Subject: New four-wheel-drive monster truck chassis

Hello all,

We supply own-brand radio-controlled trucks to a large toy retailer. For next season we need a four-wheel-drive monster truck chassis, ready to run under a body shell that we make ourselves (0.1 kg, lifted off by hand). We expect 20,000 a year. The retailer reopens prices every autumn, so we need €38 ex works without shell and transmitter, and a design that doesn't need a new tool for every small saving.

The chassis must fit our carton: 420 mm long, 320 mm wide over the tyres with the wheels straight, 150 mm high, and no more than 1.7 kg. It should reach 35 km/h on tarmac and run for 15 minutes on a charge. Give it at least 25 mm under the belly at rest and 25 mm of travel at each wheel.

It uses the 7.4 V, 1,500 mAh lithium-ion pack from our other cars: 70 x 37 x 19 mm, 93 g, leads at one end. A child must be able to change it without tools. Owners like to swap wheels, so the hubs must take the usual 12 mm hex. We also want working headlamps and a feed for tail lamps in the shell. The 2.4 GHz radio has to pass EN 300 328.

These trucks are jumped, driven into kerbs and used on wet grass and gravel. Our test loads are 0.33 N m at the input to the axles and 0.6 N m at the steering actuator. We also drop the truck, shell on, from 0.5 m onto its wheels ten times. Nothing may break.

The factory is a toy maker with its own plastics and small metal parts. It has no gear-cutting machines, and assembly is by hand with screwdrivers and small presses.

Regards,
Purchasing, RC vehicles

**Design reasoning**

**What the ground and the test bench ask**

1. **Loads.** I budget 1.4 kg, or 1.5 kg with the shell, so each wheel carries 3.7 N at rest. At 35 km/h I estimate 1.2 N of rolling drag and 2.0 N of air drag: 3.2 N × 9.7 m/s = 31 W. For landings I size parts at ten times the resting load, 37 N a wheel. The 0.5 m drop is harder: 7.4 J over four wheels and 32 mm of travel is 58 N each on average, less what the tyres take, so the parts must still be reworked for it and tested.

**Driving four wheels from one motor**

2. **One motor and a rigid centre shaft.** A motor on each axle would add a second 110 g motor and a second power bridge. The 5 mm steel shaft, 183 mm long, weighs 28 g and does the same job. Belts lose because gravel gets between belt and pulley. The motor lies lengthwise on the right and the pack on the left: 110 g × 25 mm against 93 g × 36 mm, nearly balanced.

3. **A brushed 390 motor.** It is rated at 17,000 rpm and 25 mN m, or 44 W, which covers the 31 W. A brushless set would be faster, but nobody asks for that and the price aim doesn't allow it.

4. **Gears without gear cutting.** A 20-tooth pinion drives a 48-tooth spur gear, then 10-tooth bevel pinions drive 34-tooth wheels: 2.4 × 3.4 = 8.16. On 104 mm tyres that is 2,083 rpm and 40.8 km/h. The test load puts 0.33 N m / 4.35 mm = 76 N on a bevel tooth. At its root that is 6 × 76 N × 1.75 mm / (5.2 mm × 1.6² mm²), about 60 MPa. Damp nylon yields near 45 MPa, so the bevels are die-cast zinc (about 200 MPa). The spur tooth sees only 0.33 N m / 19.2 mm = 17 N, so moulded acetal will do. The motor pinion is sintered steel.

5. **Differentials and half shafts.** If one axle takes the whole test load, each side gets 0.33 × 3.4 / 2 = 0.56 N m. The half shaft's thinnest neck, 3 mm, then sees 106 MPa in shear. Its inner ball slides in a slotted cup as the arm swings. The outer end is a universal joint that bends 45°, for steering and bump together.

**Keeping the belly off the ground**

6. **Double wishbones.** With solid axles the bevel boxes would rise and fall with the wheels, and the centre shaft would need a joint at each end. Wishbones keep both boxes fixed in the tub. Travel is 36 mm at the front and 32 mm at the rear. At full bump the wheels rise 23 and 21 mm, less than the 30 mm under the tub.

7. **Springs.** 0.9 mm wire and nine coils give 0.28 N/mm; compressed by 11.5 mm, that is 3.2 N a shock, or about 1.9 N at the wheel through the arms. The wheels' own weight doesn't rest on the springs. A clamped ring on each shock adjusts the preload.

8. **Loaded joints that cannot pull out.** The front lower arm hangs on a 7 mm ball that enters from below. The wheel's load draws it against a 5.9 mm mouth that it cannot pass. The front upper arms and the tie rods carry less and snap on 5 mm balls.

**Kerbs and the steering**

9. **A sprung saver between servo and linkage.** Turning both front wheels at rest takes about 2 × 3.7 N × 0.9 × 24 mm = 0.16 N m at the kingpins, or 0.11 N m at the servo through its levers. The servo gives 0.6 N m. The saver's spring presses with 6.4 N/mm × 5.5 mm = 35 N on 40° ramps at 7 mm radius: 0.2 N m, and an estimated 0.3 N m with friction. A kerb knock opens it well below the 0.6 N m that the servo itself can give.

10. **Stops on the front gearbox.** The tie rods' inner eyes meet lugs just past the servo's throw.

**A body that bends, and one that mustn't**

11. **A moulded tub.** An aluminium plate of the tub's plan, about 19,100 mm² and 2 mm thick, weighs 103 g before it has a wall or a post, and each of those would be another piece to screw on. One nylon moulding brings them all. Tub, arms and rims are plain nylon, which gives in a crash. Gearboxes, towers, knuckles and cranks are glass-filled, to hold their bearings and pivots true.

12. **Room for swelling.** Wet nylon may grow by 0.6%: 221 mm × 0.006 = 1.3 mm between the axles. The shaft therefore slides in the front pinion, with 1.5 mm of float.

13. **A hot motor.** It sits on a bent 1.9 mm aluminium bracket. The tub's cradle stays 0.3 mm clear of the can.

**Pack, board and leads**

14. **Pack under a lid, strap and latch.** The latch turns 138°, the strap swings aside and the lid lifts. The strap stays on the truck.

15. **One board** carries radio, motor bridge, servo driver and a resettable 7 A fuse. Pack and motor leads are soldered to it and part at a T plug and two bullet connectors above the spine. Servo, lamps and switch plug in. Once the leads are soldered, a waterproof coating covers all of the board but its sockets, which get silicone grease before the plugs go in. One lamp lead runs to the bumper, another to a socket at the rear for the shell.

**Making**

- Injection moulding: tub, covers, arms, gearboxes, towers, rims, bumpers, wing, spur gear. The rear arms and the front upper arms are alike on both sides, which saves moulds.
- Zinc die casting: bevel and differential gears. Bearing journals are turned afterwards.
- Turning: shafts, cups, axles, shock rods and caps. 
- Stamping and bending: motor bracket. Coiling: springs. Rubber moulding: tyres.
- Bought: motor, servo, pack, switch, plugs, screws, balls, pins, clips, O-rings and 14 shielded ball bearings.

**Assembly and service**

1. Build the differentials and centre shaft, and close the gearbox halves round them.
2. Lay this drive train in the tub; fit eight screws from below.
3. Lower the motor on its bracket, slide it back into mesh and screw it down.
4. Fit the four corners and the bumpers, whose long screws are the lower hinges.
5. Fit motor cover, steering, servo, board and box, then spine and front deck.
6. Fit towers, shocks, wing, wheels and pack; connect and tie the leads.

A wheel comes off with one nut. The motor sits deeper: front deck, spine, motor cover and electronics box come off first, then the bracket's two screws.

**Check against the brief**

- Size: met, 374 × 278 × 132 mm in a carton of 420 × 320 × 150 mm.
- Mass 1.7 kg: to be tested on the scales; the budget of 1.4 kg leaves 0.3 kg in hand.
- 35 km/h: to be tested. The gearing allows 40.8 km/h, but the motor's rating implies 86% efficiency, which is high for brushes.
- 15 minutes: to be tested. It holds at an average of 6 A (1.5 Ah / 0.25 h); a steady 7 A gives 13 minutes. If the average proves higher than 6 A, the board must limit the motor's current.
- Belly clearance: to be tested. It is 30 mm as drawn; the shell costs about 2.5 mm, which leaves 27.5 mm for the 25 mm asked. Every 0.1 kg over the budget costs as much again, and the preload rings must then be reset.
- Wheel travel: met, 32 mm at the worse end for the 25 mm asked.
- 0.33 N m at the axles: met by calculation for the gear teeth, of which the differential's planets are worst: 0.56 N m / 2 / 5.8 mm = 48 N, about 90 MPa against the zinc's 200 MPa. The half shafts' forks and 2 mm cross pins are to be tested.
- Jumps under power: missed. There is no slipping clutch, so a landing under power goes straight into the teeth; I left it out for the price. These trucks are jumped, so the spur gear needs one that holds 0.33 N m and slips before the teeth yield; its setting has to be tested, also in landings on one axle, where the other's wheels still push through the rigid shaft.
- 0.6 N m at the steering: met. On the saver hub's splines it is 207 N over 28 mm², or 7 MPa, where acetal yields near 60 MPa; beyond the hub the saver limits the load.
- Drops from 0.5 m: missed. The drop brings 7.4 J and the four springs store only 0.35 J from full droop to full bump, so oil, tyres and bending nylon must take the rest. I sized the parts for 37 N a wheel, but the drop averages 58 N and peaks higher: arms, joints, towers and shocks must be reworked for the peak, to be measured in a first drop, at some cost in weight.
- Kerbs: to be tested. The stops spare the servo but load the front gearbox.
- Wet grass and gravel: to be tested. Bearings are shielded and the gears closed in, but the electronics box is open where its leads leave and at a slot in front, so there the board relies on its coating, and the sockets under one opening on their grease; the test must show whether that is enough. A wet lithium pack can overheat, so the battery lid has no slots, and its notch leaves only about 1 mm round the pack's leads, over a sill in the tub. The lid's skirt is open to the tub below; the test must show whether spray gets in there. The motor's cooling slots lie under a window in its cover; if grit reaches them, the window needs a mesh.
- Pack change without tools: to be tested. Latch, strap and lid open by hand. A cable tie round both halves of the T plug would lock the pack in, so it holds the truck's half only, and the pack's half pulls out forward. Whether a child's fingers can part the plug has to be tried.
- 12 mm hex, headlamps, tail-lamp feed, shell on four posts: met.
- EN 300 328: to be tested on the finished board.
- €38: not costed. The brushed motor, gears made without cutting, shared arm moulds and the single tub serve it; the clutch and the stronger parts work against it.
- Savings without new tools: partly met. The wing and its stay can be left off, and plain bushes of 5 × 10 × 4 mm would fit the hubs; a change to the tub means altering its mould.
- 20,000 a year: not planned yet. At four a truck, that is 80,000 rims and as many tyres; the moulds' cavities and the hours of hand assembly have to be worked out.

**Not yet drawn**

The model below still lacks:

- Holding up release: parts reworked for the drop, and the clutch.

design.py (build123d, millimetres) builds the pieces and their assembly, and ends with product, the parts list, where each made piece names the folder of its shop programs. Its other words: bodies: what moves as one, the first standing still; joins: how the copies of a body hold; joints: a tree, each at 0 in the pose drawn; stops: copies that meet at the end of a range; loops: pins that close a linkage; couples: gears, screws, belts and cables; rolls: how it runs on the floor; springs: their two ends; cables: drawn only; order: each copy with the way it comes from, and how far; show: about six seconds of the product at work; along: threaded on before the wire is fixed; yearly: how many are made in a year; spec: the ratings, loads, sizes and flows of such a product; drives: what moves each axis. Part 1 of 4:

FILE: design.py
"""Four-wheel-drive radio-controlled monster truck chassis: +x is forward, +y the truck's left."""

from collections import defaultdict
from contextlib import contextmanager
from copy import deepcopy
from math import acos, atan2, cos, degrees, hypot, pi, radians, sin, sqrt, tan
from types import SimpleNamespace

from build123d import *


# ---- Chassis
WHEELBASE = 221
SHAFT_Z = 53  # height of the centre shaft and both differentials
CLEARANCE, FLOOR_Z, RIM_Z = 30, 32.2, 64  # the tub's underside, floor and rim
WALL, DRAFT = 2, 1
PLAY = 0.2  # end play of moulded hinges
PILOT, CLEAR, BOSS = 2.1, 2.8, 5.4  # for 2.6 mm thread-forming screws
SMALL_PILOT, SMALL_CLEAR = 1.7, 2.4  # for those of 2.2 mm
TUB_PLAN = [(-88.7, 43.8, 5), (-80.6, 53.4, 20), (-75, 64.6, 5), (8, 64.6, 8), (33, 51.5, 90), (52, 45.3, 60), (71.4, 43, 4.8), (74, 32.5, 20), (80, 22, 5)]
TUB_FLOOR_PLAN = [(-87.7, 42.3, 5), (-80, 48, 20), (-74, 55.5, 5), (5, 55.5, 8), (31, 44.5, 90), (50, 40, 60), (68.5, 37.5, 4.8), (72, 30, 20), (79, 21, 5)]
TUB_DRAFT, KNEE_Z, NOSE_X, NOSE_Z, SNOUT_X = 2, 53, 73, 56, 88
COVER_Z, COVER_TOP = 73.5, 75.3  # the roof over the spur gear
COVER_SCREWS = [(-84, -38.6), (-19.5, -48.8)]
TAIL_SCREW, TAIL_Z = (-89.8, 10.9), 70.2
SPINE_SCREWS, SPINE_HALF = (-76.3, 70.5), 8.5
DECK_Z, DECK_SCREW_X = 79.3, 90.5

# ---- Wheels
TYRE_D, TYRE_W, TREAD_REPEATS = 104, 55, 9
BEAD_D, FLANGE_D, RIM_W = 68.4, 72, 53
WHEEL_OFFSET = 24  # from the kingpin to the tyre's middle
HEX, HEX_SPAN, DRIVE_PIN_Y = 12, (18.6, 23.8), 20  # 12 mm wheel hex
RIM_WEB, RIM_FLANGE = 2.5, 1.45
BEAD_W, BEAD_RIB, BREATHER = 2, 1.5, (2.5, 12)  # a rib behind each bead; the breather's size and place
HUB_BEARING, HUB_BEARINGS_Y = (5, 10, 4), (3, 14)  # MR105
HUB_D, JOINT_Y, HALF_SHAFT = 14.4, -3, 66
BARREL_D, OUTER_BALL, INNER_BALL, PIN_D = 4, 7, 6, 2
NECK_D, JOINT_BEND = 3.4, 45  # the outer joints bend 43 degrees at full lock and full bump

# ---- Suspension, about each differential: x toward the truck's end, z up, tilted by the kick-up
HINGE_Y, LOWER_HINGE_Z, LOWER_SPAN = 18, -11, (-15, 18)
EYE_D, HINGE_BORE, LUG, THREADED_LUG = 6.6, 2.8, 4, 6
BALL_D, STUD_HEIGHT, STUD_SHANK = 5, 5, 5.4
SOCKET_D, SOCKET_LIP = 8.4, 0.19
PILLOW_D, PILLOW_NECK, PILLOW_SHANK, PILLOW_MOUTH, PILLOW_EYE = 7, 3.4, 3, 5.9, 11.4  # the front lower arms hang on captive pillow balls
CASTER, KINGPIN_HALF, STEERING_ARM = 24, 17, 18
UPRIGHT_PINS, UPRIGHT_HALF = (-16.5, 12.5), (10, 4.5)
PIVOT_D, PIVOT_BORE = 4.6, 4.8  # moulded pivots under washer-head screws
FRONT = SimpleNamespace(name="Front", x=WHEELBASE / 2, turn=0, kick=14, hub_y=88.5, upper_z=23, upper_span=(-9, 17), shock_x=21, shock_y=29, shock_foot=47,
                        tower_x=1, tower_screw_z=31.5, mount_screw=(12.7, 43), mount_depth=6.5, bar_z=66, post_y=27.6, skid_half=31, brace_x=48, brace_screw_z=15)
REAR = SimpleNamespace(name="Rear", x=-WHEELBASE / 2, turn=180, kick=0, hub_y=87.5, upper_z=20.5, upper_span=(-11, 7), shock_x=20, shock_y=32.6, shock_foot=59.5,
                       tower_x=4, tower_screw_z=27.6, mount_screw=(20.6, 41.3), mount_depth=10.5, bar_z=60, post_y=34.3, skid_half=24, brace_x=34, brace_screw_z=15)
TOWER_T, TOWER_SEAT, FINGER_Y, MOUNT_LEG, MOUNT_BAR = 6, 4.7, 6.2, 6.5, 4.2
TOWER_WEB, TOWER_RIM, TOWER_RIB, TOWER_BOW = 3.4, 2.3, 2.2, 2  # the middle of each tower is deeper than its ears
BUMPER_SEAT_X = 26.2  # where the lower hinge screws bear in the bumpers
BRACE_SCREW, BRACE_Z = (26.8, 8.5), 7.5
LAMP_Y, LAMP_Z, LAMP_BOARD_X, LAMP_SCREW = 11.2, 28, 55.4, 4.2
STAY_Y, STAY_SCREW_Z, STAY_SEAT, STAY_POST = 12.3, 33, 5.2, (20, 50.5)
WING_SCREW_X, WING_Z, WING_HALF = 64.3, 62.5, 55

# ---- Shocks, measured down from the top eye
SHOCK, SHOCK_BUMP, SHOCK_DROOP = 73, 14, 7
COLLAR_D, COLLAR_SPAN, COLLAR_FLATS = 16.6, (4.5, 13.5), 12
COLLAR_THREAD, CAP_THREAD = (14, 1), (9, 0.75)
SHOCK_BODY_D, SHOCK_BORE, SHOCK_FLOOR, CAP_SPAN = 10.8, 8, 38.5, (41, 46)
SPRING_D, SPRING_WIRE, SPRING_SPAN, SPRING_FREE, SPRING_COILS = 14.6, 0.9, (17.5, 63), 57, 9  # 3.2 N as drawn, which carries the truck
ROD_D, PISTON_T, PISTON_HUB, ROD_END_THREAD = 3, 2.8, 0.8, 6
BUMP_RING = (ROD_D, 2)  # an O-ring on the rod is the bump stop
PISTON_Z = SHOCK_FLOOR - SHOCK_DROOP - PISTON_T
ROD_END_Z = CAP_SPAN[1] + SHOCK_BUMP + BUMP_RING[1]

# ---- Drive
MODULE, MOTOR_TEETH, SPUR_TEETH = 0.8, 20, 48
BEVEL_MODULE, PINION_TEETH, CROWN_TEETH = 1, 10, 34
DIFF_MODULE, SIDE_TEETH, PLANET_TEETH = 1, 14, 10
MOTOR_ANGLE, MOTOR_D, MOTOR_FACE, MOTOR_LENGTH, MOTOR_SCREWS, MOTOR_SHAFT = 22, 28.5, -69, 47, 17, 2.3
GEAR_CENTRES = MODULE * (MOTOR_TEETH + SPUR_TEETH) / 2 + 0.1  # with room for the scatter of tub and gearbox
MOTOR_Y, MOTOR_Z = -GEAR_CENTRES * cos(radians(MOTOR_ANGLE)), SHAFT_Z + GEAR_CENTRES * sin(radians(MOTOR_ANGLE))
PLATE_T, PLATE_W, PLATE_BEND = 1.9, 26, 2
FOOT_Z, FOOT_W, FOOT_END, FOOT_HOLES = 39.2, 43, -54, (-61.5, 17.7)  # the motor plate's foot, and its screws to each side of the motor
MOTOR_WAY = 23.2  # through the gear case's wall
GEAR_CASE = [(-90, -43.4), (MOTOR_FACE - PLATE_T, -43.4), (MOTOR_FACE - PLATE_T, 10.9), (-74.2, 10.9), (-74.2, 23.7), (-90, 23.7)]
SPUR_SPAN, SPUR_HUB_END, SPUR_PIN_X, SPUR_PIN = (-84.5, -79.5), -74.5, -82.5, 12
PINION_SPAN, PINION_HUB, PINION_END, PINION_FLOOR = (12.3, 17.3, 19.8), 7.9, 30.5, 17.5  # toe, heel and shoulder, from the differential's axis
SHAFT_D, SHAFT_FLAT, SHAFT_FLOAT = 5, 1.75, 1.5  # the shaft slides in the front pinion as the tub swells or shrinks
DIFF_BEARING, DIFF_BEARING_Y = (8, 12, 3.5), 9  # MR128
DIFF_INSIDE, DIFF_BACK, CROSS_PIN = 6.9, 8.6, 20
DIFF_PILOT, DIFF_FLANGE, DIFF_LUG, SHIM = 23, 2, 2, (5, 10, 0.2)
SIDE_GEAR_SPAN, PLANET_SPAN, SIDE_GEAR_R, PLANET_R = (3.3, 6.6), (4.5, 8), 7.1, 5.3
DIFF_SCREWS = [(sx * 4, sy * 8.5) for sx in (1, -1) for sy in (1, -1)]
CUP_D, CUP_SPAN, CUP_STEM, CUP_FLAT = 10, (12.9, 25), 4.98, 1.7
BOX_HALF, FOOT_SCREW = 13.7, (15.5, 9.6)
BOX_LIP, BOX_KEY = (0.9, 1.2), (4, 5, 1.2)  # the lip between the halves, and the key under them that sits in the tub

# ---- Steering
CRANK_POST, CRANK_TIP, CRANK_LEVER = (67.8, 15.3), (82.8, 18.8), 18.5
PEDESTAL_Z, POST_D = 60, 3
DRAG_Z, TIE_INNER = (70.5, 73.5), (84, 25.5)
SERVO_X, SERVO_Y, SERVO_Z, SERVO_W, SERVO_FOOT, SERVO_TOP = (17, 45.5), 29.5, 58, 20, 42, 72.7
HORN, HORN_X, SAVER_END, SERVO_THROW = 14.5, 55.5, 68.5, 45
SERVO_COVER_SCREWS = [(13, 15), (13.5, 43.5)]
LOCK_STOP_Y, LOCK_STOP_FACE, LOCK_STOP_WEB = {1: 12.6, -1: 12}, (3, 5), (3, 10)  # the steering stops; the servo throws further to the right than to the left

# ---- Battery and electronics
PACK, PACK_PLAY, PACK_LUG = (70, 37, 19), 0.3, 6  # two 18650 cells, placed by lugs in the tub
LID_X, LID_Y, LID_TOP, LID_WALL = (-74, 7), (11, 61), 77, 1.8
BAY_Z = LID_TOP - LID_WALL - PACK[2]
STRAP_X, STRAP_Y, STRAP_T, STRAP_PIVOT = (-81.3, 13), 35, 3.5, 4.8
LATCH_Z, LATCH_H, LATCH_SEAT, LATCH_D, LATCH_REACH = LID_TOP + STRAP_T + PLAY, 7, 3.8, 7.8, 14.6
LATCH_SHUT, LATCH_OPEN = -42, -180  # from straight ahead; open, the lever passes through the strap's keyhole
LATCH_LIFT, LATCH_LUG, LATCH_LUG_H = 0.8, (90, 130), 1.8  # it lifts out of its notch as it turns, and a lug under it stops it at both ends
LATCH_SHOULDER, LATCH_HEAD, LATCH_SPRING = (3, 9), 5.4, (4.2, 0.5, 9, 6)  # the spring's diameter, wire, free and fitted length: 7.5 N, for 60 N mm at the notch
LATCH_POST_Z = LATCH_Z + LATCH_SEAT - LATCH_SHOULDER[1]
BOX_X, BOX_Y, TRAY_Z, BOARD_Z, BOX_TOP, BOARD_T = (-8, 40), (-46.3, -11), 60, 64, 89, 1.6
BOARD_SCREWS, BOARD_POST = [(12, -17.2), (33.5, -31)], 8.6
BOARD_PEGS, PEG_D = [(BOX_X[0] + 4.4, BOX_Y[0] + 4.4), (BOX_X[0] + 4.4, BOX_Y[1] - 4.4)], 1.8
SWITCH_AT, SWITCH_SCREWS, SWITCH_Z = (22, -41.3), 19, 92.5
PLUG_X = -17  # the T plug, above the spine
PADS = {"battery +": (3, -16.5), "battery -": (3, -40.5), "motor A": (-1.5, -28.6), "motor B": (10.6, -24.4), "servo": (24, -16.8), "lamps": (23.2, -22.85), "tail": (28.7, -22.85), "aerial": (34, -22), "switch": (20.6, -41.5)}
SOCKET_PITCH = 1.25  # the lamps' and the switch's leads end in keyed two-pin plugs


# ---------------------------------------------------------------- sketches and features
def outline(*corners):
    """A face through corners (x, y) or (x, y, radius)."""
    straight = lambda a, b, c: abs((b[0] - a[0]) * (c[1] - b[1]) - (b[1] - a[1]) * (c[0] - b[0])) < 1e-9
    corners = [c for k, c in enumerate(corners) if not straight(corners[k - 1], c, corners[(k + 1) % len(corners)])]
    points, runs = [Vector(c[0], c[1]) for c in corners], []
    for k, corner in enumerate(corners):
        p, r = points[k], corner[2] if len(corner) > 2 else 0
        a, b = (points[k - 1] - p).normalized(), (points[(k + 1) % len(points)] - p).normalized()
        half = radians(a.get_angle(b)) / 2
        runs.append([p + a * r / tan(half), p + (a + b).normalized() * (r / sin(half) - r), p + b * r / tan(half)] if r else [p])
    edges = [Edge.make_three_point_arc(*run) for run in runs if len(run) == 3]
    edges += [Edge.make_line(a[-1], b[0]) for a, b in zip(runs, runs[1:] + runs[:1]) if (a[-1] - b[0]).length > 1e-6]
    return Face(Wire.combine(edges)[0])


def about_x(half):
    """Corners of an outline that is symmetric about the sketch's x axis."""
    return [*half, *[(c[0], -c[1], *c[2:]) for c in reversed(half) if c[1]]]


def about_y(half):
    return [*half, *[(-c[0], *c[1:]) for c in reversed(half) if c[0]]]


def oblong(x0, x1, y0, y1, r=0):
    return outline((x0, y0, r), (x1, y0, r), (x1, y1, r), (x0, y1, r))


def disc(d, x=0, y=0):
    return Face(Wire.make_circle(d / 2, Plane((x, y, 0))))


def lever(a, da, b, db):
    """Two circles and their common tangents."""
    a, b = Vector(*a), Vector(*b)
    way, lean = (b - a).normalized(), degrees(acos((da - db) / 2 / (b - a).length))
    left, right = way.rotate(Axis.Z, lean), way.rotate(Axis.Z, -lean)
    ends = [[a + v * da / 2 for v in (left, -way, right)], [b + v * db / 2 for v in (right, way, left)]]
    return Face(Wire([Edge.make_three_point_arc(*ends[0]), Edge.make_line(ends[0][2], ends[1][0]), Edge.make_three_point_arc(*ends[1]), Edge.make_line(ends[1][2], ends[0][0])]))


def regular(flats, sides=6):
    r = flats / 2 / cos(pi / sides)
    return outline(*[(r * cos(2 * pi * k / sides), r * sin(2 * pi * k / sides)) for k in range(sides)])


def flatted(d, flat):
    """A circle with one flat, that far from its centre toward +y."""
    x = sqrt(d * d / 4 - flat * flat)
    return Face(Wire([Edge.make_three_point_arc((x, flat), (0, -d / 2), (-x, flat)), Edge.make_line((-x, flat), (x, flat))]))


def sector(r, start, end):
    at = lambda a: (r * cos(radians(a)), r * sin(radians(a)))
    return Face(Wire([Edge.make_line((0, 0), at(start)), Edge.make_three_point_arc(at(start), at((start + end) / 2), at(end)), Edge.make_line(at(end), (0, 0))]))


def inset(face, by):
    return Face(face.outer_wire().offset_2d(-by, kind=Kind.INTERSECTION))


def prism(face, start, end, axis="z", draft=DRAFT):
    """A sketch extruded along an axis, narrowing from start by the draft. The sketch's x and y are (x, y) along z, (y, z) along x and (x, z) along y."""
    plane, sign = {"z": (Plane.XY, 1), "x": (Plane.YZ, 1), "y": (Plane.XZ, -1)}[axis]
    base, way = plane.offset(sign * start), plane.z_dir * sign * (1 if end > start else -1)
    solid = extrude(base * face, abs(end - start), dir=way, mode=Mode.PRIVATE).solid()
    if not draft:
        return solid
    sides = [f for f in solid.faces() if abs(f.normal_at().dot(way)) < 0.01]
    return solid.draft(sides, Plane(base.origin, z_dir=way), draft)


def slab(face, start, end, axis="z", draft=DRAFT, parting=None):
    """Drafted both ways from a parting plane."""
    parting = (start + end) / 2 if parting is None else parting
    return [prism(face, parting, start, axis, draft), prism(face, parting, end, axis, draft)]


def window(face, start, end, axis="z", parting=None):
    """An opening that widens both ways from a parting plane."""
    return slab(face, start, end, axis, -DRAFT, parting)


def rod(d, a, b, draft=0):
    """A round boss or hole from a to b, d across at a."""
    a, b = Vector(*a), Vector(*b)
    plane, length = Plane(a, z_dir=b - a), (b - a).length
    return Solid.make_cone(d / 2, d / 2 - length * tan(radians(draft)), length, plane) if draft else Solid.make_cylinder(d / 2, length, plane)


def post(d, at, start, end, draft=0):
    return rod(d, (*at, start), (*at, end), draft)


def turned(*profile):
    """A profile of (radius, z) or (radius, z, corner radius) revolved about z."""
    return revolve(Plane.XZ * outline(*profile), Axis.Z, mode=Mode.PRIVATE).solid()


def ball(d, at=(0, 0, 0)):
    return Solid.make_sphere(d / 2).moved(Location(at))


def blade(rows, y, width, edge):
    """A rib along x through rows (x, bottom, parting, top), widest at its parting."""
    sections = [Plane.YZ.offset(x) * outline((y - edge / 2, low), (y + edge / 2, low), (y + width / 2, mid), (y + edge / 2, high), (y - edge / 2, high), (y - width / 2, mid))
                for x, low, mid, high in rows]
    return loft(sections, ruled=True, mode=Mode.PRIVATE).solid()


def solids(items):
    return [s for item in items for s in (solids(item) if isinstance(item, (list, tuple)) else item.solids())]


def around(items, count, start=0):
    """A circular pattern about z."""
    return [deepcopy(one).rotate(Axis.Z, start + 360 * k / count) for k in range(count) for one in solids(items)]


def join(*items):
    add(solids(items))


def cut(*items):
    add(solids(items), mode=Mode.SUBTRACT)


def ball_seat(d, mouth, flare):
    """A seat for a ball, with a lip that it snaps past below and a mouth above, both flared."""
    seat, radii = d / 2 + 0.05, (mouth / 2, d / 2 - SOCKET_LIP)
    top, low = [[(r + rise, s * (sqrt(seat**2 - r**2) + rise)) for rise in (0, flare)] for r, s in zip(radii, BOTH)]
    corners = [*top, (0, top[1][1]), (0, low[1][1]), *low[::-1]]
    edges = [Edge.make_line(a, b) for a, b in zip(corners, corners[1:])] + [Edge.make_three_point_arc(corners[-1], (seat, 0), corners[0])]
    return revolve(Plane.XZ * Face(Wire(edges)), Axis.Z, mode=Mode.PRIVATE).solid()


def socket(at=(0, 0, 0), axis=(0, 0, 1)):
    """The seat that snaps over a ball stud from either side."""
    return Plane(at, z_dir=axis) * ball_seat(BALL_D, BALL_D - 2 * SOCKET_LIP, 1.2)


def flank(module, pitch_r, root_r, tip_r, angle, thickness):
    """Root, start, middle and tip of an involute flank as (radius, half angle of the tooth)."""
    base = pitch_r * cos(radians(angle))
    involute = lambda r: tan(acos(base / r)) - acos(base / r)
    half = lambda r: thickness / 2 / pitch_r + involute(pitch_r) - involute(r)
    start = max(root_r, base + 0.05 * module)
    return [(root_r, half(start) * start / root_r), *[(r, half(r)) for r in (start, (start + tip_r) / 2, tip_r)]]


def spur_outline(teeth, backlash=0.1):
    r = MODULE * teeth / 2
    side = flank(MODULE, r, r - 1.25 * MODULE, r + MODULE, 20, pi * MODULE / 2 - backlash)
    at = lambda k, p, s: (p[0] * cos(2 * pi * k / teeth + s * p[1]), p[0] * sin(2 * pi * k / teeth + s * p[1]))
    edges = []
    for k in range(teeth):
        rise, fall = [at(k, p, -1) for p in side], [at(k, p, 1) for p in reversed(side)]
        edges += [Edge.make_three_point_arc(*rise[1:]), Edge.make_line(rise[3], fall[0]), Edge.make_three_point_arc(*fall[:3]), Edge.make_line(fall[3], at(k + 1, side[0], -1))]
        if side[1][0] > side[0][0]:
            edges += [Edge.make_line(rise[0], rise[1]), Edge.make_line(fall[2], fall[3])]
    return Face(Wire.combine(edges)[0])


def bevel_teeth(module, teeth, mate, blank, shift=0.0, depth=0.9, backlash=0.12):
    """Straight bevel teeth of 25 degrees within a blank; the cones meet at the origin and the gear lies toward +z."""
    cone, reach = atan2(teeth, mate), module * hypot(teeth, mate) / 2
    r = reach * tan(cone)
    root, *side = flank(module, r, r - (depth + 0.45 - shift) * module, r + (depth + shift) * module, 25, module * (pi / 2 + 2 * shift * tan(radians(25))) - backlash)
    back = Plane((reach * sin(cone), 0, reach * cos(cone)), x_dir=(cos(cone), 0, -sin(cone)), z_dir=(sin(cone), 0, cos(cone)))

    toe, heel = 0.35, 1.5  # the teeth run past the blank at both ends

    def section(size):
        at = lambda p, s: back.from_local_coords((p[0] * cos(p[1]) - r, s * p[0] * sin(p[1]))) * size
        chain = [at(side[0], 1), *([at(root, 1), at(root, -1)] if side[0][0] > root[0] else []), at(side[0], -1)]
        edges = [Edge.make_three_point_arc(*[at(p, s) for p in side]) for s in (1, -1)] + [Edge.make_line(at(side[2], 1), at(side[2], -1))]
        return Face(Wire.combine(edges + [Edge.make_line(a, b) for a, b in zip(chain, chain[1:])])[0])

    tooth = loft([section(toe), section(heel)], ruled=True, mode=Mode.PRIVATE).solid()
    root_angle = cone - atan2((depth + 0.25 - shift) * module, reach)
    core = turned((0, 0), (2 * reach * sin(root_angle), 2 * reach * cos(root_angle)), (0, 2 * reach))
    return core.fuse(*around([tooth], teeth)) & blank


# ---------------------------------------------------------------- places that follow from the sizes
def level(end):
    return Pos(end.x, 0, SHAFT_Z) * Rot(0, 0, end.turn)


def unit(end):
    return level(end) * Rot(0, -end.kick, 0)


def tilted(end, *corners):
    """Corners (x, z) of the tilted suspension, seen level."""
    c, s = cos(radians(end.kick)), sin(radians(end.kick))
    return [(p[0] * c - p[1] * s, p[0] * s + p[1] * c, *p[2:]) for p in corners]


def outer_joints(end):
    """The outer ends (x, y, z) of the lower and the upper arm."""
    hub = (unit(end).inverse() * level(end) * Pos(0, end.hub_y, TYRE_D / 2 - SHAFT_Z)) * Rot(0, -CASTER if end is FRONT else 0, 0)
    return [(hub * Pos(0, 0, z)).position for z in ((-KINGPIN_HALF, KINGPIN_HALF) if end is FRONT else UPRIGHT_PINS)]


def arm_layout(end, upper):
    """An arm's reach, its slope and how far its outer joint stands along the hinge."""
    tip = outer_joints(end)[upper]
    dy, dz = tip.Y - HINGE_Y, tip.Z - (end.upper_z if upper else LOWER_HINGE_Z)
    return hypot(dy, dz), degrees(atan2(dz, dy)), tip.X


def shock_ends(end, swing=0):
    """The shock's top (y, z) on the tower, and its foot with the lower arm swung up."""
    slope = arm_layout(end, False)[1]
    foot = lambda a: (HINGE_Y + end.shock_foot * cos(radians(a)), LOWER_HINGE_Z + end.shock_foot * sin(radians(a)))
    y, z = foot(slope)
    return (end.shock_y, z + sqrt(SHOCK**2 - (y - end.shock_y) ** 2)), foot(slope + swing)


def arm_swing(end, length):
    """How far the lower arm has swung up when the shock has that length."""
    y, z = shock_ends(end)[0]
    base, rise = hypot(y - HINGE_Y, z - LOWER_HINGE_Z), degrees(atan2(z - LOWER_HINGE_Z, y - HINGE_Y))
    return rise - degrees(acos((base**2 + end.shock_foot**2 - length**2) / (2 * base * end.shock_foot))) - arm_layout(end, False)[1]


def upright_swing(swing):
    """How far a rear upright has turned on its lower arm when that has swung up."""
    (reach, slope, _), link = arm_layout(REAR, False), UPRIGHT_PINS[1] - UPRIGHT_PINS[0]
    dy, dz = -reach * cos(radians(slope + swing)), REAR.upper_z - LOWER_HINGE_Z - reach * sin(radians(slope + swing))
    corner = acos((dy**2 + dz**2 + link**2 - arm_layout(REAR, True)[0] ** 2) / (2 * hypot(dy, dz) * link))
    return degrees(atan2(dz, dy) - corner) - 90 - swing


def knuckle_place(side):
    return Pos(FRONT.x, side * FRONT.hub_y, TYRE_D / 2) * Rot(0, -CASTER, 0)


def tie_ends(side):
    return Vector(TIE_INNER[0], side * TIE_INNER[1], DRAG_Z[0] - STUD_HEIGHT), (knuckle_place(side) * Pos(-STEERING_ARM, 0, KINGPIN_HALF)).position


LINK_ENDS = Vector(CRANK_POST[0] - CRANK_LEVER, -CRANK_POST[1], SERVO_Z + HORN), Vector(HORN_X - STUD_HEIGHT, SERVO_Y, SERVO_Z + HORN)
BOX_EARS, EAR_T = lambda end: [(-22.3, -12.5 if end.kick else -17.2), *tilted(end, (24.8, -2.5))], {1: 4.6, -1: 5.6}
BOTH = (1, -1)


# ---------------------------------------------------------------- wheels
CROWN_R, CROWN_DROP, TYRE_WALL, BEAD_Y = 135, 3.6, 2.2, RIM_W / 2 - 1.5
# Half a repeat of the tread as (distance round it, distance across it); the other half is the same, turned about
BLOCKS = [[(-19.7, 6.3), (-17, 3.4), (-9, 1.6), (-5.5, 4), (-7.5, 5.4), (-13.5, 5.8), (-16, 7.7)],
          [(0.6, 7.3), (3, 3.3), (0.6, -2.3), (2.4, -3.3), (6, 1.3), (11.7, 1), (13.5, 3), (11, 4.2), (6.5, 4.6), (2.8, 8.6)]]
RIB_END = TYRE_W / 2 - 1.7
RIBS = [[(-22.5, RIB_END), (-22.5, 11.5), (-23.5, 10), (-17.5, 5), (-8, 4.4), (-17, 13), (-17, RIB_END), (-19.2, RIB_END), (-19.2, 15), (-20.3, 15), (-20.3, RIB_END)],
        [(-4.4, RIB_END), (-4.4, 11.5), (-5.2, 10), (3.5, 2.6), (12, 3), (4, 11), (1.6, 9.2), (-1, 11.5), (1.1, 14), (1.1, RIB_END), (-1.1, RIB_END), (-1.1, 15), (-2.2, 15), (-2.2, RIB_END)]]
SIPES = [[(s, 12.2), (s + 3.4, 12.2), (s + 3.4, RIB_END), (s, RIB_END)] for s in (-14.9, -10.5, 3.2, 7.6)]
BLOCK_H, RIB_H, SIPE_H = 2, 1, 0.4


def crown(height):
    """The tyre's section at that height above the carcass, from its middle to the shoulder."""
    side = TYRE_W / 2 - 1.1 + height
    top = TYRE_D / 2 - BLOCK_H + height + CROWN_R * (hypot(1, CROWN_DROP / (TYRE_W / 2 - 1.1)) - 1)
    return [(top, 0, CROWN_R), (top - CROWN_DROP * side / (TYRE_W / 2 - 1.1), side, 5.6 + height)]


TYRE_INSIDE = [(TYRE_D / 2 - BLOCK_H - TYRE_WALL - drop, y) for drop, y in ((0, 0), (0.3, 9), (1.2, 17.5), (3.5, 22.2), (7, 23.5))]
BEAD_RIB_Y = (BEAD_Y - BEAD_W - 0.05 - BEAD_RIB, BEAD_Y - BEAD_W - 0.05)


def make_tyre():
    r, half, flange = TYRE_D / 2, TYRE_W / 2, FLANGE_D / 2
    carcass = about_x([*crown(0), (flange + 0.4, half - 0.9), (flange, half - 1.2), (flange, BEAD_Y), (BEAD_D / 2 + 0.03, BEAD_Y)])
    room = about_x([*TYRE_INSIDE, (flange + 1, BEAD_Y - BEAD_W), (30, BEAD_Y - BEAD_W)])

    def lug(corners, height):
        middle = sum(c[0] for c in corners) / len(corners)
        skin = turned(*about_x([*crown(height), (40, crown(height)[1][1])]))
        return (prism(outline(*[(s - middle, y) for s, y in corners]), 42, r + 2, "x", 0) & skin).rotate(Axis.Z, degrees(middle / r))

    with BuildPart() as tyre:
        join(turned(*carcass))
        for shapes, height in ((SIPES, SIPE_H), (RIBS, RIB_H), (BLOCKS, BLOCK_H)):
            join(around([lug([(k * s, k * y) for s, y in corners], height) for corners in shapes for k in BOTH], TREAD_REPEATS))
        cut(turned(*room))
    return tyre.part


def make_tyre_foam():
    side, outside = BEAD_RIB_Y[0] - 0.3, [(r - 0.03, y) for r, y in TYRE_INSIDE[:3]]
    with BuildPart() as foam:
        join(turned(*about_x([*outside, (outside[2][0] - 1.9, side), (BEAD_D / 2 + 0.4, side), (BEAD_D / 2 + 0.03, 0)])))
    return foam.part


RIM_WEB_Z = HEX_SPAN[1] - WHEEL_OFFSET


def breather(reach=BEAD_D / 2 + 1):
    return rod(BREATHER[0], (BEAD_D / 2 - 4, 0, BREATHER[1]), (reach, 0, BREATHER[1]))


def make_rim():
    half, seat, flange, spokes = RIM_W / 2, BEAD_D / 2, FLANGE_D / 2 - 0.05, 6
    web = RIM_WEB_Z, RIM_WEB_Z + RIM_WEB
    with BuildPart() as rim:
        lip = [(seat - 0.8, half), (flange - 0.35, half), (flange, half - 0.35), (flange, half - RIM_FLANGE), (seat, half - RIM_FLANGE)]
        join(turned((2.1, web[0]), (seat - 2.6, web[0]), (seat - 2, web[0] - 0.6), (seat - 1.6, -half + 1), *[(r, -z) for r, z in lip], *lip[::-1],
                    (seat - 1.5, half - 1), (seat - 2, web[1] + 0.6), (seat - 2.6, web[1]), (2.1, web[1])))
        join([turned((seat - 0.5, s * BEAD_RIB_Y[0]), (seat + BEAD_RIB - 0.6, s * BEAD_RIB_Y[0]), (seat + BEAD_RIB, s * (BEAD_RIB_Y[0] + 0.6)), (seat + BEAD_RIB, s * BEAD_RIB_Y[1]), (seat - 0.5, s * BEAD_RIB_Y[1])) for s in BOTH])
        join(post(18, (0, 0), web[0], web[0] - 4.5, 2), post(18, (0, 0), web[1], web[1] + 9, 2))
        cut(prism(regular(HEX + 0.1), web[0], web[0] - 5, draft=-0.6), post(13.6, (0, 0), web[1], web[1] + 10, -1))  # 12 mm wheel hex
        # Spokes and windows
        spoke = (prism(oblong(7.6, seat - 0.9, -1.1, 1.1), web[1], half - 4, draft=0.6) - prism(outline((5, web[1] + 8), (seat, half - 5), (seat, half), (5, half)), -3, 3, "y", 0))
        opening = window(outline((12, 0, 1.5), (26, -10.5, 2.5), (29.5, 0, 15), (26, 10.5, 2.5)), web[0] - 0.5, web[1] + 0.5)
        join(around([spoke], spokes, 180 / spokes))
        cut(around(opening, spokes), breather())
    return rim.part


def make_wheel_hex():
    low, high = HEX_SPAN
    with BuildPart() as hexagon:
        join(prism(regular(HEX), low, high, draft=0.6), post(6.6, (0, 0), low, low - 0.4))  # the collar bears on the inner ring only
        cut(post(SHAFT_D + 0.1, (0, 0), low - 1, high), prism(oblong(-5.2, 5.2, -1.03, 1.03), low - 1, DRIVE_PIN_Y + PIN_D / 2, draft=0))
    return hexagon.part


AXLE_END, AXLE_CUP_D, AXLE_MOUTH, AXLE_FLOOR = 32.5, 11, JOINT_Y - 2.4, JOINT_Y + 3.8
RING_GROOVE, RING_GROOVES = 0.6, (JOINT_Y + 1.4, JOINT_Y + 2.9)
AXLE_PROFILE = [(AXLE_CUP_D / 2 - 0.3, AXLE_MOUTH), (AXLE_CUP_D / 2, AXLE_MOUTH + 0.3), (AXLE_CUP_D / 2, 1.4), (3.2, 2.6), (3.2, HUB_BEARINGS_Y[0]), (2.49, HUB_BEARINGS_Y[0]),
                (2.49, HEX_SPAN[1] - 1.3), (2, HEX_SPAN[1] - 0.8), (2, AXLE_END - 0.5), (1.5, AXLE_END)]
AXLE_FLARE = 1.3  # clears the half shaft's neck at the full bend
AXLE_BORE = [(OUTER_BALL / 2 + 0.1 + AXLE_FLARE * tan(radians(JOINT_BEND)), AXLE_MOUTH), (OUTER_BALL / 2 + 0.1, AXLE_MOUTH + AXLE_FLARE), (OUTER_BALL / 2 + 0.1, AXLE_FLOOR)]


def make_stub_axle():
    with BuildPart() as axle:
        join(turned((0, AXLE_FLOOR), *AXLE_BORE[::-1], *AXLE_PROFILE, (0, AXLE_END)))
        cut([turned((AXLE_CUP_D / 2 - 0.4, z), (6, z), (6, z + RING_GROOVE), (AXLE_CUP_D / 2 - 0.4, z + RING_GROOVE)) for z in RING_GROOVES])
        cut(rod(PIN_D - 0.02, (-6, 0, JOINT_Y), (6, 0, JOINT_Y)), rod(PIN_D + 0.05, (-6, 0, DRIVE_PIN_Y), (6, 0, DRIVE_PIN_Y)))
    return axle.part


BARREL_PROFILE, BARREL_HOLE = about_x([(0, 2.9), (BARREL_D / 2 - 0.35, 2.9), (BARREL_D / 2 - 0.05, 2.6)]), PIN_D + 0.1


def make_joint_barrel():
    with BuildPart() as barrel:
        join(turned(*BARREL_PROFILE))
        cut(rod(BARREL_HOLE, (-3, 0, 0), (3, 0, 0)))
    return barrel.part


def ball_end(d, z, before, after):
    """A ball that runs out in cones of 45 degrees, to a radius on each side."""
    peak = d / sqrt(2)
    return [(before, z - peak + before), (peak, z, d / 2), (after, z + peak - after)]


HALF_SHAFT_PROFILE = [*ball_end(OUTER_BALL, 0, 1.95, NECK_D / 2), (NECK_D / 2, 6), (2.25, 9), (2.25, HALF_SHAFT - 14), (1.5, HALF_SHAFT - 9), *ball_end(INNER_BALL, HALF_SHAFT, 1.5, 1.75)]
FORK_W, FORK_DEPTH = 2.2, 1.5  # its floor is a V, which clears the cross pin and leaves a web between the prongs


def make_half_shaft():
    """From the forked outer ball at the origin to the pinned inner ball."""
    with BuildPart() as shaft:
        join(turned((0, HALF_SHAFT_PROFILE[0][1]), *HALF_SHAFT_PROFILE, (0, HALF_SHAFT_PROFILE[-1][1])))
        cut(prism(outline(*about_y([(5, -4), (5, FORK_DEPTH + 5 * tan(radians(JOINT_BEND))), (0, FORK_DEPTH)])), -FORK_W / 2, FORK_W / 2, "y", 0))
        cut(rod(BARREL_D, (0, -5, 0), (0, 5, 0)), rod(PIN_D - 0.02, (-5, 0, HALF_SHAFT), (5, 0, HALF_SHAFT)))
    return shaft.part


# ---------------------------------------------------------------- hubs and arms
def hub_barrel():
    """The bearing barrel of a knuckle or upright, along +y."""
    (inner, outer), d, width = HUB_BEARINGS_Y, HUB_BEARING[1] - 0.05, HUB_BEARING[2]
    join(rod(HUB_D + 0.4, (0, inner, 0), (0, outer + width, 0), DRAFT))
    cut(rod(d, (0, inner, 0), (0, inner + width, 0)), rod(d, (0, outer, 0), (0, outer + width, 0)), rod(d - 1.6, (0, outer, 0), (0, inner, 0), -0.6))


def knuckle(side):
    top, face = KINGPIN_HALF - STUD_HEIGHT, HUB_BEARINGS_Y[0]
    with BuildPart() as part:
        join(prism(outline((3, 6.3), (3, top, 1), (-STEERING_ARM - 3, top, 1), (-STEERING_ARM - 3, top - 5.6, 1), (-STEERING_ARM + 2.5, top - 5.6, 1), (-STEERING_ARM + 4.5, top - 4.4), (-5, top - 4.4), (-3, 6.3)), face, -3, "y", 0.6))
        join(prism(oblong(-3, 3, -top, -6.3, 1), face, -3, "y", 0.6))
        for way in BOTH:
            join(prism(outline((face, way * 6), (face, way * top), (face + 2, way * top), (face + 12, way * 6)), -2, 2, "x", 0) & prism(oblong(-1.7, 1.7, -top - 1, top + 1), face, face + 12, "y"))
        join(prism(outline((-13, top - 3), (-13, top - 1), (0, top - 1), (0, 5), (-5, 4)), face, face + 2, "y"))
        hub_barrel()
        cut(post(PILOT, (0, 0), top + 1, 5), post(0.8 * PILLOW_SHANK, (0, 0), -top - 1, -5), post(PILOT, (-STEERING_ARM, 0), top + 1, 5))
        if side < 0:
            mirror(about=Plane.XZ, mode=Mode.REPLACE)
    return part.part


def make_left_knuckle():
    return knuckle(1)


def make_right_knuckle():
    return knuckle(-1)


def make_rear_upright():
    (low, high), (wide, narrow), face = UPRIGHT_PINS, UPRIGHT_HALF, HUB_BEARINGS_Y[0]
    ear = narrow + PLAY
    with BuildPart() as upright:
        join(prism(outline(*about_y([(wide, low - 2.8, 1), (wide, low + 3, 2), (6, -6, 5), (ear + 3.3, 6, 5), (ear + 3.3, high + 2.8, 1), (ear, high + 2.8), (ear, 8, 1)])), face, face + 2.4, "y"))
        join(prism(oblong(-wide, wide, low - 2.8, low + 2.8), face, 0, "y", 0), rod(5.6, (-wide, 0, low), (wide, 0, low)))
        for s, thick in zip(BOTH, (3.3, 5.5)):
            join(prism(oblong(s * ear, s * (ear + thick), high - 2.8, high + 2.8), face, 0, "y", 0), rod(5.6, (s * ear, 0, high), (s * (ear + thick), 0, high)))
        hub_barrel()
        cut(rod(HINGE_BORE, (-wide, 0, low), (wide, 0, low)), rod(2.7, (0, 0, high), (wide, 0, high)), rod(PILOT, (0, 0, high), (-wide - 1, 0, high)))
    return upright.part


def hinge_barrel(span):
    """An arm's inner hinge, on the x axis."""
    join(rod(EYE_D, (span[0], 0, 0), (span[1], 0, 0)))
    cut(rod(HINGE_BORE, (span[0] - 1, 0, 0), (span[1] + 1, 0, 0)))


def pockets(face, half):
    """Both faces of an arm are cored out to a web."""
    cut([prism(face, s * half, s * 1, draft=2) for s in BOTH])


def shock_pivot(end, root):
    """The boss and moulded pivot for the shock's foot."""
    y, x = end.shock_foot, end.shock_x
    join(rod(6.2, (root, y, 0), (x - 2.2, y, 0)), rod(PIVOT_D, (root, y, 0), (x + 2.2, y, 0)))
    cut(rod(PILOT, (x + 3, y, 0), (root + 1.5, y, 0)))


def ball_eye(x, y):
    join(slab(disc(SOCKET_D, x, y), -1.7, 1.7))
    cut(socket((x, y, 0)))


def front_lower_arm(side):
    """The pillow ball goes in from below, and the wheel's load draws it up into a seat that it cannot pass."""
    reach, _, tip = arm_layout(FRONT, False)
    (a, b), half, spare = LOWER_SPAN, 2.6, FRONT.shock_foot + 7.5
    plan = [(a + 0.3, 1), (b - 0.3, 1), (b - 0.3, 7, 6), (13.5, 30, 20), (13, 59, 6), (tip + 4.6, reach - 2), (tip - 4.6, reach - 2), (-10, 54, 40), (a - 1.5, 28, 40), (a + 0.3, 6, 20)]
    with BuildPart() as arm:
        join(slab(outline(*plan), -half, half), slab(disc(PILLOW_EYE, tip, reach), -half, half))
        cut(window(oblong(-7, 9.5, 9.5, 17, 1), -4, 4), window(oblong(-7, 8.5, 24.5, 38, 1), -4, 4))
        pockets(outline((-8.5, 42, 1), (9, 42, 1), (8.5, 58, 1), (-3.5, 58, 1)), half)
        join(rod(5.4, (10, spare, 0), (17.5, spare, 0)))  # second shock position
        cut(rod(PILOT, (18, spare, 0), (11, spare, 0)))
        hinge_barrel(LOWER_SPAN)
        shock_pivot(FRONT, 10)
        cut(Pos(tip, reach) * ball_seat(PILLOW_D, PILLOW_MOUTH, 1.5))
        if side < 0:
            mirror(about=Plane.XY, mode=Mode.REPLACE)
    return arm.part


def make_front_lower_arm_left():
    return front_lower_arm(1)


def make_front_lower_arm_right():
    return front_lower_arm(-1)


def make_front_upper_arm():
    reach, _, tip = arm_layout(FRONT, True)
    a, b = FRONT.upper_span
    plan = [(a + 0.3, 1), (b - 0.3, 1), (b - 0.3, 5, 3), (12, 13, 10), (tip + 4.4, reach - 8), (tip - 4.8, reach - 8), (a - 1.2, 20, 40), (a - 1.7, 9, 5), (a + 0.3, 4.5, 3)]
    with BuildPart() as arm:
        join(slab(outline(*plan), -2, 2), slab(oblong(tip - 3.2, tip + 3.2, reach - 9, reach - 2), -1.6, 1.6))
        cut(window(outline((-4.7, 10, 1), (6.6, 10, 1), (3.9, 25.5, 1), (-4.4, 25.5, 1)), -3, 3), window(outline((-4.3, 30.5, 1), (3, 30.5, 1), (-2.2, 59, 0.6), (-3.9, 59, 0.6)), -3, 3))
        join(slab(outline((-4, 25.9), (3.4, 25.9), (5, 28), (2.8, 30.1), (-4, 30.1), (-5.8, 28)), -2.8, 2.8, draft=15))
        hinge_barrel(FRONT.upper_span)
        ball_eye(tip, reach)
    return arm.part


REAR_FORK = (-16, 15)


def make_rear_lower_arm():
    reach = arm_layout(REAR, False)[0]
    (a, b), (c, d), gap, foot = LOWER_SPAN, REAR_FORK, UPRIGHT_HALF[0] + PLAY, REAR.shock_foot
    plan = [(a + 0.3, 1), (b - 0.3, 1), (b - 0.3, 6, 4), (12, 20, 20), (12, foot - 1), (d - 0.3, foot + 1), (d - 0.3, reach - 1), (gap + 0.3, reach - 1),
            (gap + 0.3, foot + 2, 1), (-gap - 0.3, foot + 2, 1), (-gap - 0.3, reach - 1), (c + 0.3, reach - 1), (c + 0.3, foot - 2, 10), (-13.5, 44, 20), (a + 0.3, 10, 20)]
    with BuildPart() as arm:
        join(slab(outline(*plan), -2, 2), rod(5.4, (-23.5, foot, 0), (12, foot, 0)), rod(6.2, (c, reach, 0), (-gap, reach, 0)), rod(6.2, (gap, reach, 0), (d, reach, 0)))
        join(slab(outline((c + 2, foot - 12), (c - 3.5, foot), (c + 2, reach - 1.5)), -1.2, 1.2))  # gusset for the spare shock boss
        cut([window(oblong(-4.5, 7, *span, 1), -3, 3) for span in ((9, 17), (24, 35), (40, 51))])
        hinge_barrel(LOWER_SPAN)
        shock_pivot(REAR, 10)
        cut(rod(PILOT, (-24, foot, 0), (-14, foot, 0)), rod(2.7, (0, reach, 0), (d + 1, reach, 0)), rod(PILOT, (0, reach, 0), (c - 1, reach, 0)))
    return arm.part


def make_rear_upper_arm():
    reach, half = arm_layout(REAR, True)[0], UPRIGHT_HALF[1]
    a, b = REAR.upper_span
    plan = [(a + 0.3, 1), (b - 0.3, 1), (b - 0.3, 6, 4), (b + 1.5, 16, 30), (half - 0.3, reach - 1), (0.3 - half, reach - 1), (a - 0.6, 16, 30), (a + 0.3, 6, 4)]
    with BuildPart() as arm:
        join(slab(outline(*plan), -2, 2), rod(5.8, (-half, reach, 0), (half, reach, 0)))
        cut(window(outline((-5.3, 18, 1), (2.6, 18, 1), (0.7, 58, 0.6), (-1.1, 58, 0.6)), -3, 3))
        join(slab(outline((a + 1, 1), (b - 1, 1), (b - 0.5, 16.5), (-3.5, 16.5), (a + 1, 9)), -2.8, 2.8, draft=5))
        join([slab(outline((x0 - 2, 15), (x0 + 2, 15), (x1 + 1.3, reach - 6), (x1 - 1.3, reach - 6)), -2.6, 2.6, draft=20) for x0, x1 in ((a + 2.7, 2 - half), (b - 1.5, half - 1.8))])  # ridges on both rails
        pockets(outline((-6.5, 6, 0.8), (3, 6, 0.8), (3, 14, 0.8), (-1.5, 14, 0.8)), 2.8)
        hinge_barrel(REAR.upper_span)
        cut(rod(HINGE_BORE, (-half - 1, reach, 0), (half + 1, reach, 0)))
    return arm.part


# ---------------------------------------------------------------- shocks: z runs from the top eye toward the foot
def make_shock_eye():
    lip = COLLAR_SPAN[0] + 1
    with BuildPart() as eye:
        join(turned((0, lip - 1.3), (5, lip - 1.3), (5.3, lip - 1), (5.3, lip), (6.3, lip), (6.3, lip + 1.5), (SHOCK_BORE / 2 - 0.05, lip + 1.5), (SHOCK_BORE / 2 - 0.15, lip + 2.8), (2.8, lip + 2.8), (2.6, lip + 0.8), (0, lip + 0.8)))
        join(Rot(0, 90, 0) * turned(*about_x([(0, 2.2), (SOCKET_D / 2, 2.2, 1.1)])), prism(oblong(-1.8, 1.8, -3.6, 3.6), lip - 1, 1.5, draft=0))
        cut(socket(axis=(1, 0, 0)))
    return eye.part


COLLAR_OUTSIDE = [(7.5, COLLAR_SPAN[0]), (8.55, COLLAR_SPAN[0] + 1.05), (8.55, COLLAR_SPAN[1] - 0.4), (8.15, COLLAR_SPAN[1])]
COLLAR_INSIDE = [(COLLAR_THREAD[0] / 2, COLLAR_SPAN[1]), (COLLAR_THREAD[0] / 2, COLLAR_SPAN[0] + 2.5), (6.5, COLLAR_SPAN[0] + 2.5), (6.5, COLLAR_SPAN[0] + 1), (5.5, COLLAR_SPAN[0] + 1), (5.5, COLLAR_SPAN[0])]


def make_shock_collar():
    top, low = COLLAR_SPAN
    with BuildPart() as collar:
        join(turned(*COLLAR_OUTSIDE, *COLLAR_INSIDE))
        add(prism(regular(COLLAR_D, COLLAR_FLATS), top, low, draft=0), mode=Mode.INTERSECT)
    return collar.part


ROD_SEAL, TOP_SEAL = (ROD_D, 1.5), (9, 1)
BORE_SPAN, BORE_STEP = (COLLAR_SPAN[0] + 3.6, SHOCK_FLOOR - 0.6), 0.28  # the bore is reamed parallel, to just above its floor
SEAL_Z, SHOCK_NECK = CAP_SPAN[1] - 3, CAP_SPAN[0] - 1.3  # the neck is the run-out of the cap's thread


def make_shock_body():
    top, low, r = COLLAR_SPAN[0] + 2.5, COLLAR_SPAN[1], SHOCK_BODY_D / 2
    end, gland = CAP_SPAN[1] - 1, 2.8  # squeezes the rod's O-ring by 13%
    seat, rebate = TOP_SEAL[0] / 2 + TOP_SEAL[1] + 0.05, 0.8 * TOP_SEAL[1]  # squeezes the eye's by 20%
    with BuildPart() as body:
        join(turned((SHOCK_BORE / 2 + 0.3, top + rebate), (seat, top + rebate), (seat, top), (COLLAR_THREAD[0] / 2 - 0.6, top), (COLLAR_THREAD[0] / 2 - 0.6, top + 2), (COLLAR_THREAD[0] / 2, top + 2), (COLLAR_THREAD[0] / 2, low), (r + 0.3, low), (r, SHOCK_NECK),
                    (CAP_THREAD[0] / 2, SHOCK_NECK), (CAP_THREAD[0] / 2, end - 1.2), (CAP_THREAD[0] / 2 - 0.5, end - 1.2), (CAP_THREAD[0] / 2 - 0.5, end), (gland, end), (gland, SEAL_Z), (ROD_D / 2 + 0.06, SEAL_Z),
                    (ROD_D / 2 + 0.06, SHOCK_FLOOR), (SHOCK_BORE / 2 - BORE_STEP, SHOCK_FLOOR), (SHOCK_BORE / 2 - BORE_STEP, BORE_SPAN[1]), (SHOCK_BORE / 2, BORE_SPAN[1]), (SHOCK_BORE / 2, BORE_SPAN[0])))
    return body.part


CAP_OUTSIDE = [(5.3, CAP_SPAN[1]), (5.9, CAP_SPAN[1] - 0.6), (5.9, CAP_SPAN[0])]
CAP_HOLE, CAP_BORE, CAP_FLOOR, CAP_THREAD_END = 3.4, 8.25, CAP_SPAN[1] - 1, CAP_SPAN[1] - 2.2


def make_shock_cap():
    with BuildPart() as cap:
        join(turned((0, CAP_SPAN[1]), *CAP_OUTSIDE, (0, CAP_SPAN[0])))
        cut(post(CAP_HOLE, (0, 0), *CAP_SPAN), post(CAP_BORE, (0, 0), CAP_SPAN[0], CAP_FLOOR), post(CAP_THREAD[0], (0, 0), CAP_SPAN[0], CAP_THREAD_END))
    return cap.part


RING_SCREW, RING_LUG = (0, 9.1), 2

def make_preload_ring():
    top, low = COLLAR_SPAN[1], SPRING_SPAN[0]
    with BuildPart() as ring:
        join(post(15.2, (0, 0), top, low, DRAFT), prism(oblong(-2 * RING_LUG - 0.1, RING_LUG, 5.6, RING_SCREW[1] + 1.8, 0.6), top, low, draft=0))
        cut(post(SHOCK_BODY_D + 0.6, (0, 0), top, low + 2, 0.62), prism(oblong(-0.5, 0.5, 0, 13), top, low + 2, draft=0))
        cut(rod(1.9, (0, RING_SCREW[1], (top + low) / 2), (4, RING_SCREW[1], (top + low) / 2)), rod(1.35, (0, RING_SCREW[1], (top + low) / 2), (-5, RING_SCREW[1], (top + low) / 2)))
    return ring.part


def make_shock_piston():
    with BuildPart() as piston:
        join(post(SHOCK_BORE - 0.15, (0, 0), 0, PISTON_T - PISTON_HUB), post(4.3, (0, 0), 0, PISTON_T))
        cut(post(2.5, (0, 0), 0, PISTON_T), [post(1, (0, s * 2.7), 0, PISTON_T) for s in BOTH])
    return piston.part


ROD_TOP, ROD_FOOT = PISTON_Z - 1.4, ROD_END_Z + ROD_END_THREAD
ROD_GROOVE = (PISTON_Z - 0.6, PISTON_Z)
ROD_TOP_PROFILE = [(1, ROD_TOP), (1.2, ROD_TOP + 0.2), (1.2, PISTON_Z + PISTON_T), (ROD_D / 2, PISTON_Z + PISTON_T)]
ROD_FOOT_PROFILE = [(ROD_D / 2 - 0.4, ROD_FOOT), (ROD_D / 2, ROD_FOOT - 0.4)]


def make_shock_rod():
    with BuildPart() as shaft:
        join(turned((0, ROD_TOP), *ROD_TOP_PROFILE, *ROD_FOOT_PROFILE[::-1], (0, ROD_FOOT)))
        cut(clip_groove(1.9, ROD_GROOVE))
    return shaft.part


def make_shock_foot():
    seat = SPRING_SPAN[1]
    with BuildPart() as foot:
        join(turned((0, ROD_END_Z), (2.9, ROD_END_Z), (3, seat), (4.9, seat), (5, seat - 1.5), (6.1, seat - 1.5), (6.15, seat), (SPRING_D / 2, seat), (SPRING_D / 2, seat + 1.3), (3, seat + 1.8), (2.6, SHOCK - 4.5), (0, SHOCK - 4.5)))
        join(rod(7.6, (-2, 0, SHOCK), (2, 0, SHOCK)), prism(oblong(-2, 2, -3.8, 3.8), seat + 1, SHOCK, draft=0))
        cut(rod(PIVOT_BORE, (-3, 0, SHOCK), (3, 0, SHOCK)), post(ROD_D, (0, 0), ROD_END_Z, ROD_FOOT + 1))
    return foot.part


def coil(d, wire, length):
    with BuildPart() as spring:
        join(post(d, (0, 0), 0, length))
        cut(post(d - 2 * wire, (0, 0), 0, length))
    return spring.part


def make_shock_spring():
    return coil(SPRING_D, SPRING_WIRE, SPRING_SPAN[1] - SPRING_SPAN[0])


# ---------------------------------------------------------------- gears and shafts
def differential_hub(root, seat):
    """The seat of a bearing, with its shoulder and a lead-in."""
    r, end = seat / 2, DIFF_BEARING_Y + DIFF_BEARING[2]
    return turned((0, root), (r + 0.6, root), (r + 0.6, DIFF_BEARING_Y), (r, DIFF_BEARING_Y), (r, end - 0.9), (r - 0.3, end), (0, end))


CROWN_SEAT = DIFF_BEARING[0] + 0.004  # k5, like the pinions' journals


def make_crown_wheel():
    rim, pilot, mouth = BEVEL_MODULE * CROWN_TEETH / 2 + 0.3, DIFF_PILOT / 2 + 0.02, DIFF_INSIDE - DIFF_FLANGE
    with BuildPart() as crown:
        blank = turned((0, DIFF_INSIDE), (pilot, DIFF_INSIDE), (pilot + 0.02, mouth), (pilot + 0.65, mouth - 0.6), (12.6, 1), (rim - 0.2, 1), (rim, DIFF_BACK), (0, DIFF_BACK))  # its recess centres the case
        join(bevel_teeth(BEVEL_MODULE, CROWN_TEETH, PINION_TEETH, blank, shift=-0.3), differential_hub(DIFF_BACK, CROWN_SEAT))
        join([prism(oblong(s * (CROSS_PIN / 2 + 0.2), s * (CROSS_PIN / 2 + 1.8), -DIFF_LUG, DIFF_LUG), DIFF_INSIDE, -1.3, draft=1.5) for s in BOTH])  # these key the case and shut the cross pin in
        cut(post(5.1, (0, 0), DIFF_INSIDE, 15, -0.7), [Pos(x, y, DIFF_BACK) * turned((0, 0), (2.1, 0), (1.1, -1), (1.1, -2), (0, -2)) for x, y in DIFF_SCREWS])
    return crown.part


def keyed_hole(d, flat, start, end):
    """A hole with two flats across x, which widens from start."""
    return post(d, (0, 0), start, end, -0.5) & prism(oblong(-flat, flat, -d, d), start, end, draft=-0.5)


PINION_SEAT_END = PINION_SPAN[2] + DIFF_BEARING[2]
PINION_PROFILE = [(PINION_HUB / 2 - 0.3, PINION_END), (PINION_HUB / 2, PINION_END - 0.3), (PINION_HUB / 2, PINION_SEAT_END + 0.6), (CROWN_SEAT / 2, PINION_SEAT_END), (CROWN_SEAT / 2, PINION_SPAN[2]), (4.6, PINION_SPAN[2])]
PINION_PIN_Z = WHEELBASE / 2 + SPUR_PIN_X


def bevel_pinion_blank():
    """One piece with its journal; the centre shaft's flats drive it in a blind socket."""
    toe, heel, _ = PINION_SPAN
    with BuildPart() as blank:
        join(bevel_teeth(BEVEL_MODULE, PINION_TEETH, CROWN_TEETH, turned((0, toe), (6.1, toe), (6.2, heel), (0, heel)), shift=0.3), turned((0, PINION_END), *PINION_PROFILE, (4.7, heel), (0, heel)))
        cut(keyed_hole(SHAFT_D + 0.03, SHAFT_FLAT + 0.02, PINION_FLOOR, PINION_END))
    return blank.part


def make_bevel_pinion():
    with BuildPart() as pinion:
        join(bevel_pinion_blank())
        cut(rod(PIN_D + 0.05, (-5, 0, PINION_PIN_Z), (5, 0, PINION_PIN_Z)))
    return pinion.part


def make_side_gear():
    toe, back = SIDE_GEAR_SPAN
    with BuildPart() as gear:
        join(bevel_teeth(DIFF_MODULE, SIDE_TEETH, PLANET_TEETH, turned((0, toe), (SIDE_GEAR_R - 0.05, toe), (SIDE_GEAR_R, back), (0, back)), depth=0.85))
        cut(Rot(0, 0, 90) * keyed_hole(CUP_STEM + 0.05, CUP_FLAT + 0.02, back, toe))
    return gear.part


def make_planet_gear():
    toe, back = PLANET_SPAN
    with BuildPart() as gear:
        join(bevel_teeth(DIFF_MODULE, PLANET_TEETH, SIDE_TEETH, turned((0, toe), (PLANET_R - 0.05, toe), (PLANET_R, back), (0, back)), depth=0.85))
        cut(post(PIN_D + 0.1, (0, 0), back, toe, -0.8))
    return gear.part


CASE_PARTING = DIFF_FLANGE - DIFF_INSIDE


def make_differential_case():
    long, wide, room, wall = PLANET_SPAN[1] + 0.2, PLANET_R + 0.5, 2 * SIDE_GEAR_R + 1, 1.8
    with BuildPart() as case:
        join(prism(oblong(-long - wall, long + wall, -wide - wall, wide + wall, 3), CASE_PARTING, DIFF_BACK, draft=0.6), post(room + 2 * wall, (0, 0), CASE_PARTING, DIFF_BACK, 0.6), [post(4, at, CASE_PARTING, 3, 0.6) for at in DIFF_SCREWS])
        join(turned((0, -DIFF_INSIDE), (DIFF_PILOT / 2 - 0.4, -DIFF_INSIDE), (DIFF_PILOT / 2, 0.4 - DIFF_INSIDE), (DIFF_PILOT / 2, CASE_PARTING), (0, CASE_PARTING)), differential_hub(DIFF_BACK, DIFF_BEARING[0] + 0.02))
        cut(prism(oblong(-long, long, -wide, wide, 1), -DIFF_INSIDE, DIFF_INSIDE, draft=0.6), post(room, (0, 0), -DIFF_INSIDE, DIFF_INSIDE, 0.6), post(5.1, (0, 0), 0, 15))
        cut(rod(PIN_D + 0.04, (-12, 0, 0), (12, 0, 0)))  # the cross pin slips in, and the crown wheel's lugs shut it in
        cut([post(1.6, at, -DIFF_INSIDE, 1) for at in DIFF_SCREWS], [prism(oblong(s * (CROSS_PIN / 2 + 0.1), s * 13, -DIFF_LUG - 0.05, DIFF_LUG + 0.05), -DIFF_INSIDE, CASE_PARTING, draft=0) for s in BOTH])
    return case.part


CUP_TIP, CUP_FLOOR, CUP_SLOT = 1.3, 14, (2.2, 15.2)
CUP_GROOVE = (SIDE_GEAR_SPAN[0] - 0.7, SIDE_GEAR_SPAN[0])
CUP_STEM_PROFILE = [(CUP_FLAT - 0.05, CUP_TIP), (CUP_FLAT - 0.05, SIDE_GEAR_SPAN[0]), (CUP_STEM / 2, SIDE_GEAR_SPAN[0]), (CUP_STEM / 2, CUP_SPAN[0] - 0.3), (3.6, CUP_SPAN[0] - 0.3), (3.6, CUP_SPAN[0]), (CUP_D / 2, CUP_SPAN[0])]
CUP_OUTSIDE = [(CUP_D / 2, CUP_SPAN[1] - 0.3), (CUP_D / 2 - 0.3, CUP_SPAN[1])]
CUP_BORE = [(INNER_BALL / 2 + 0.6, CUP_SPAN[1]), (INNER_BALL / 2 + 0.1, CUP_SPAN[1] - 0.5), (INNER_BALL / 2 + 0.1, CUP_FLOOR)]


def clip_groove(d, span):
    return turned((d / 2, span[0]), (4, span[0]), (4, span[1]), (d / 2, span[1]))
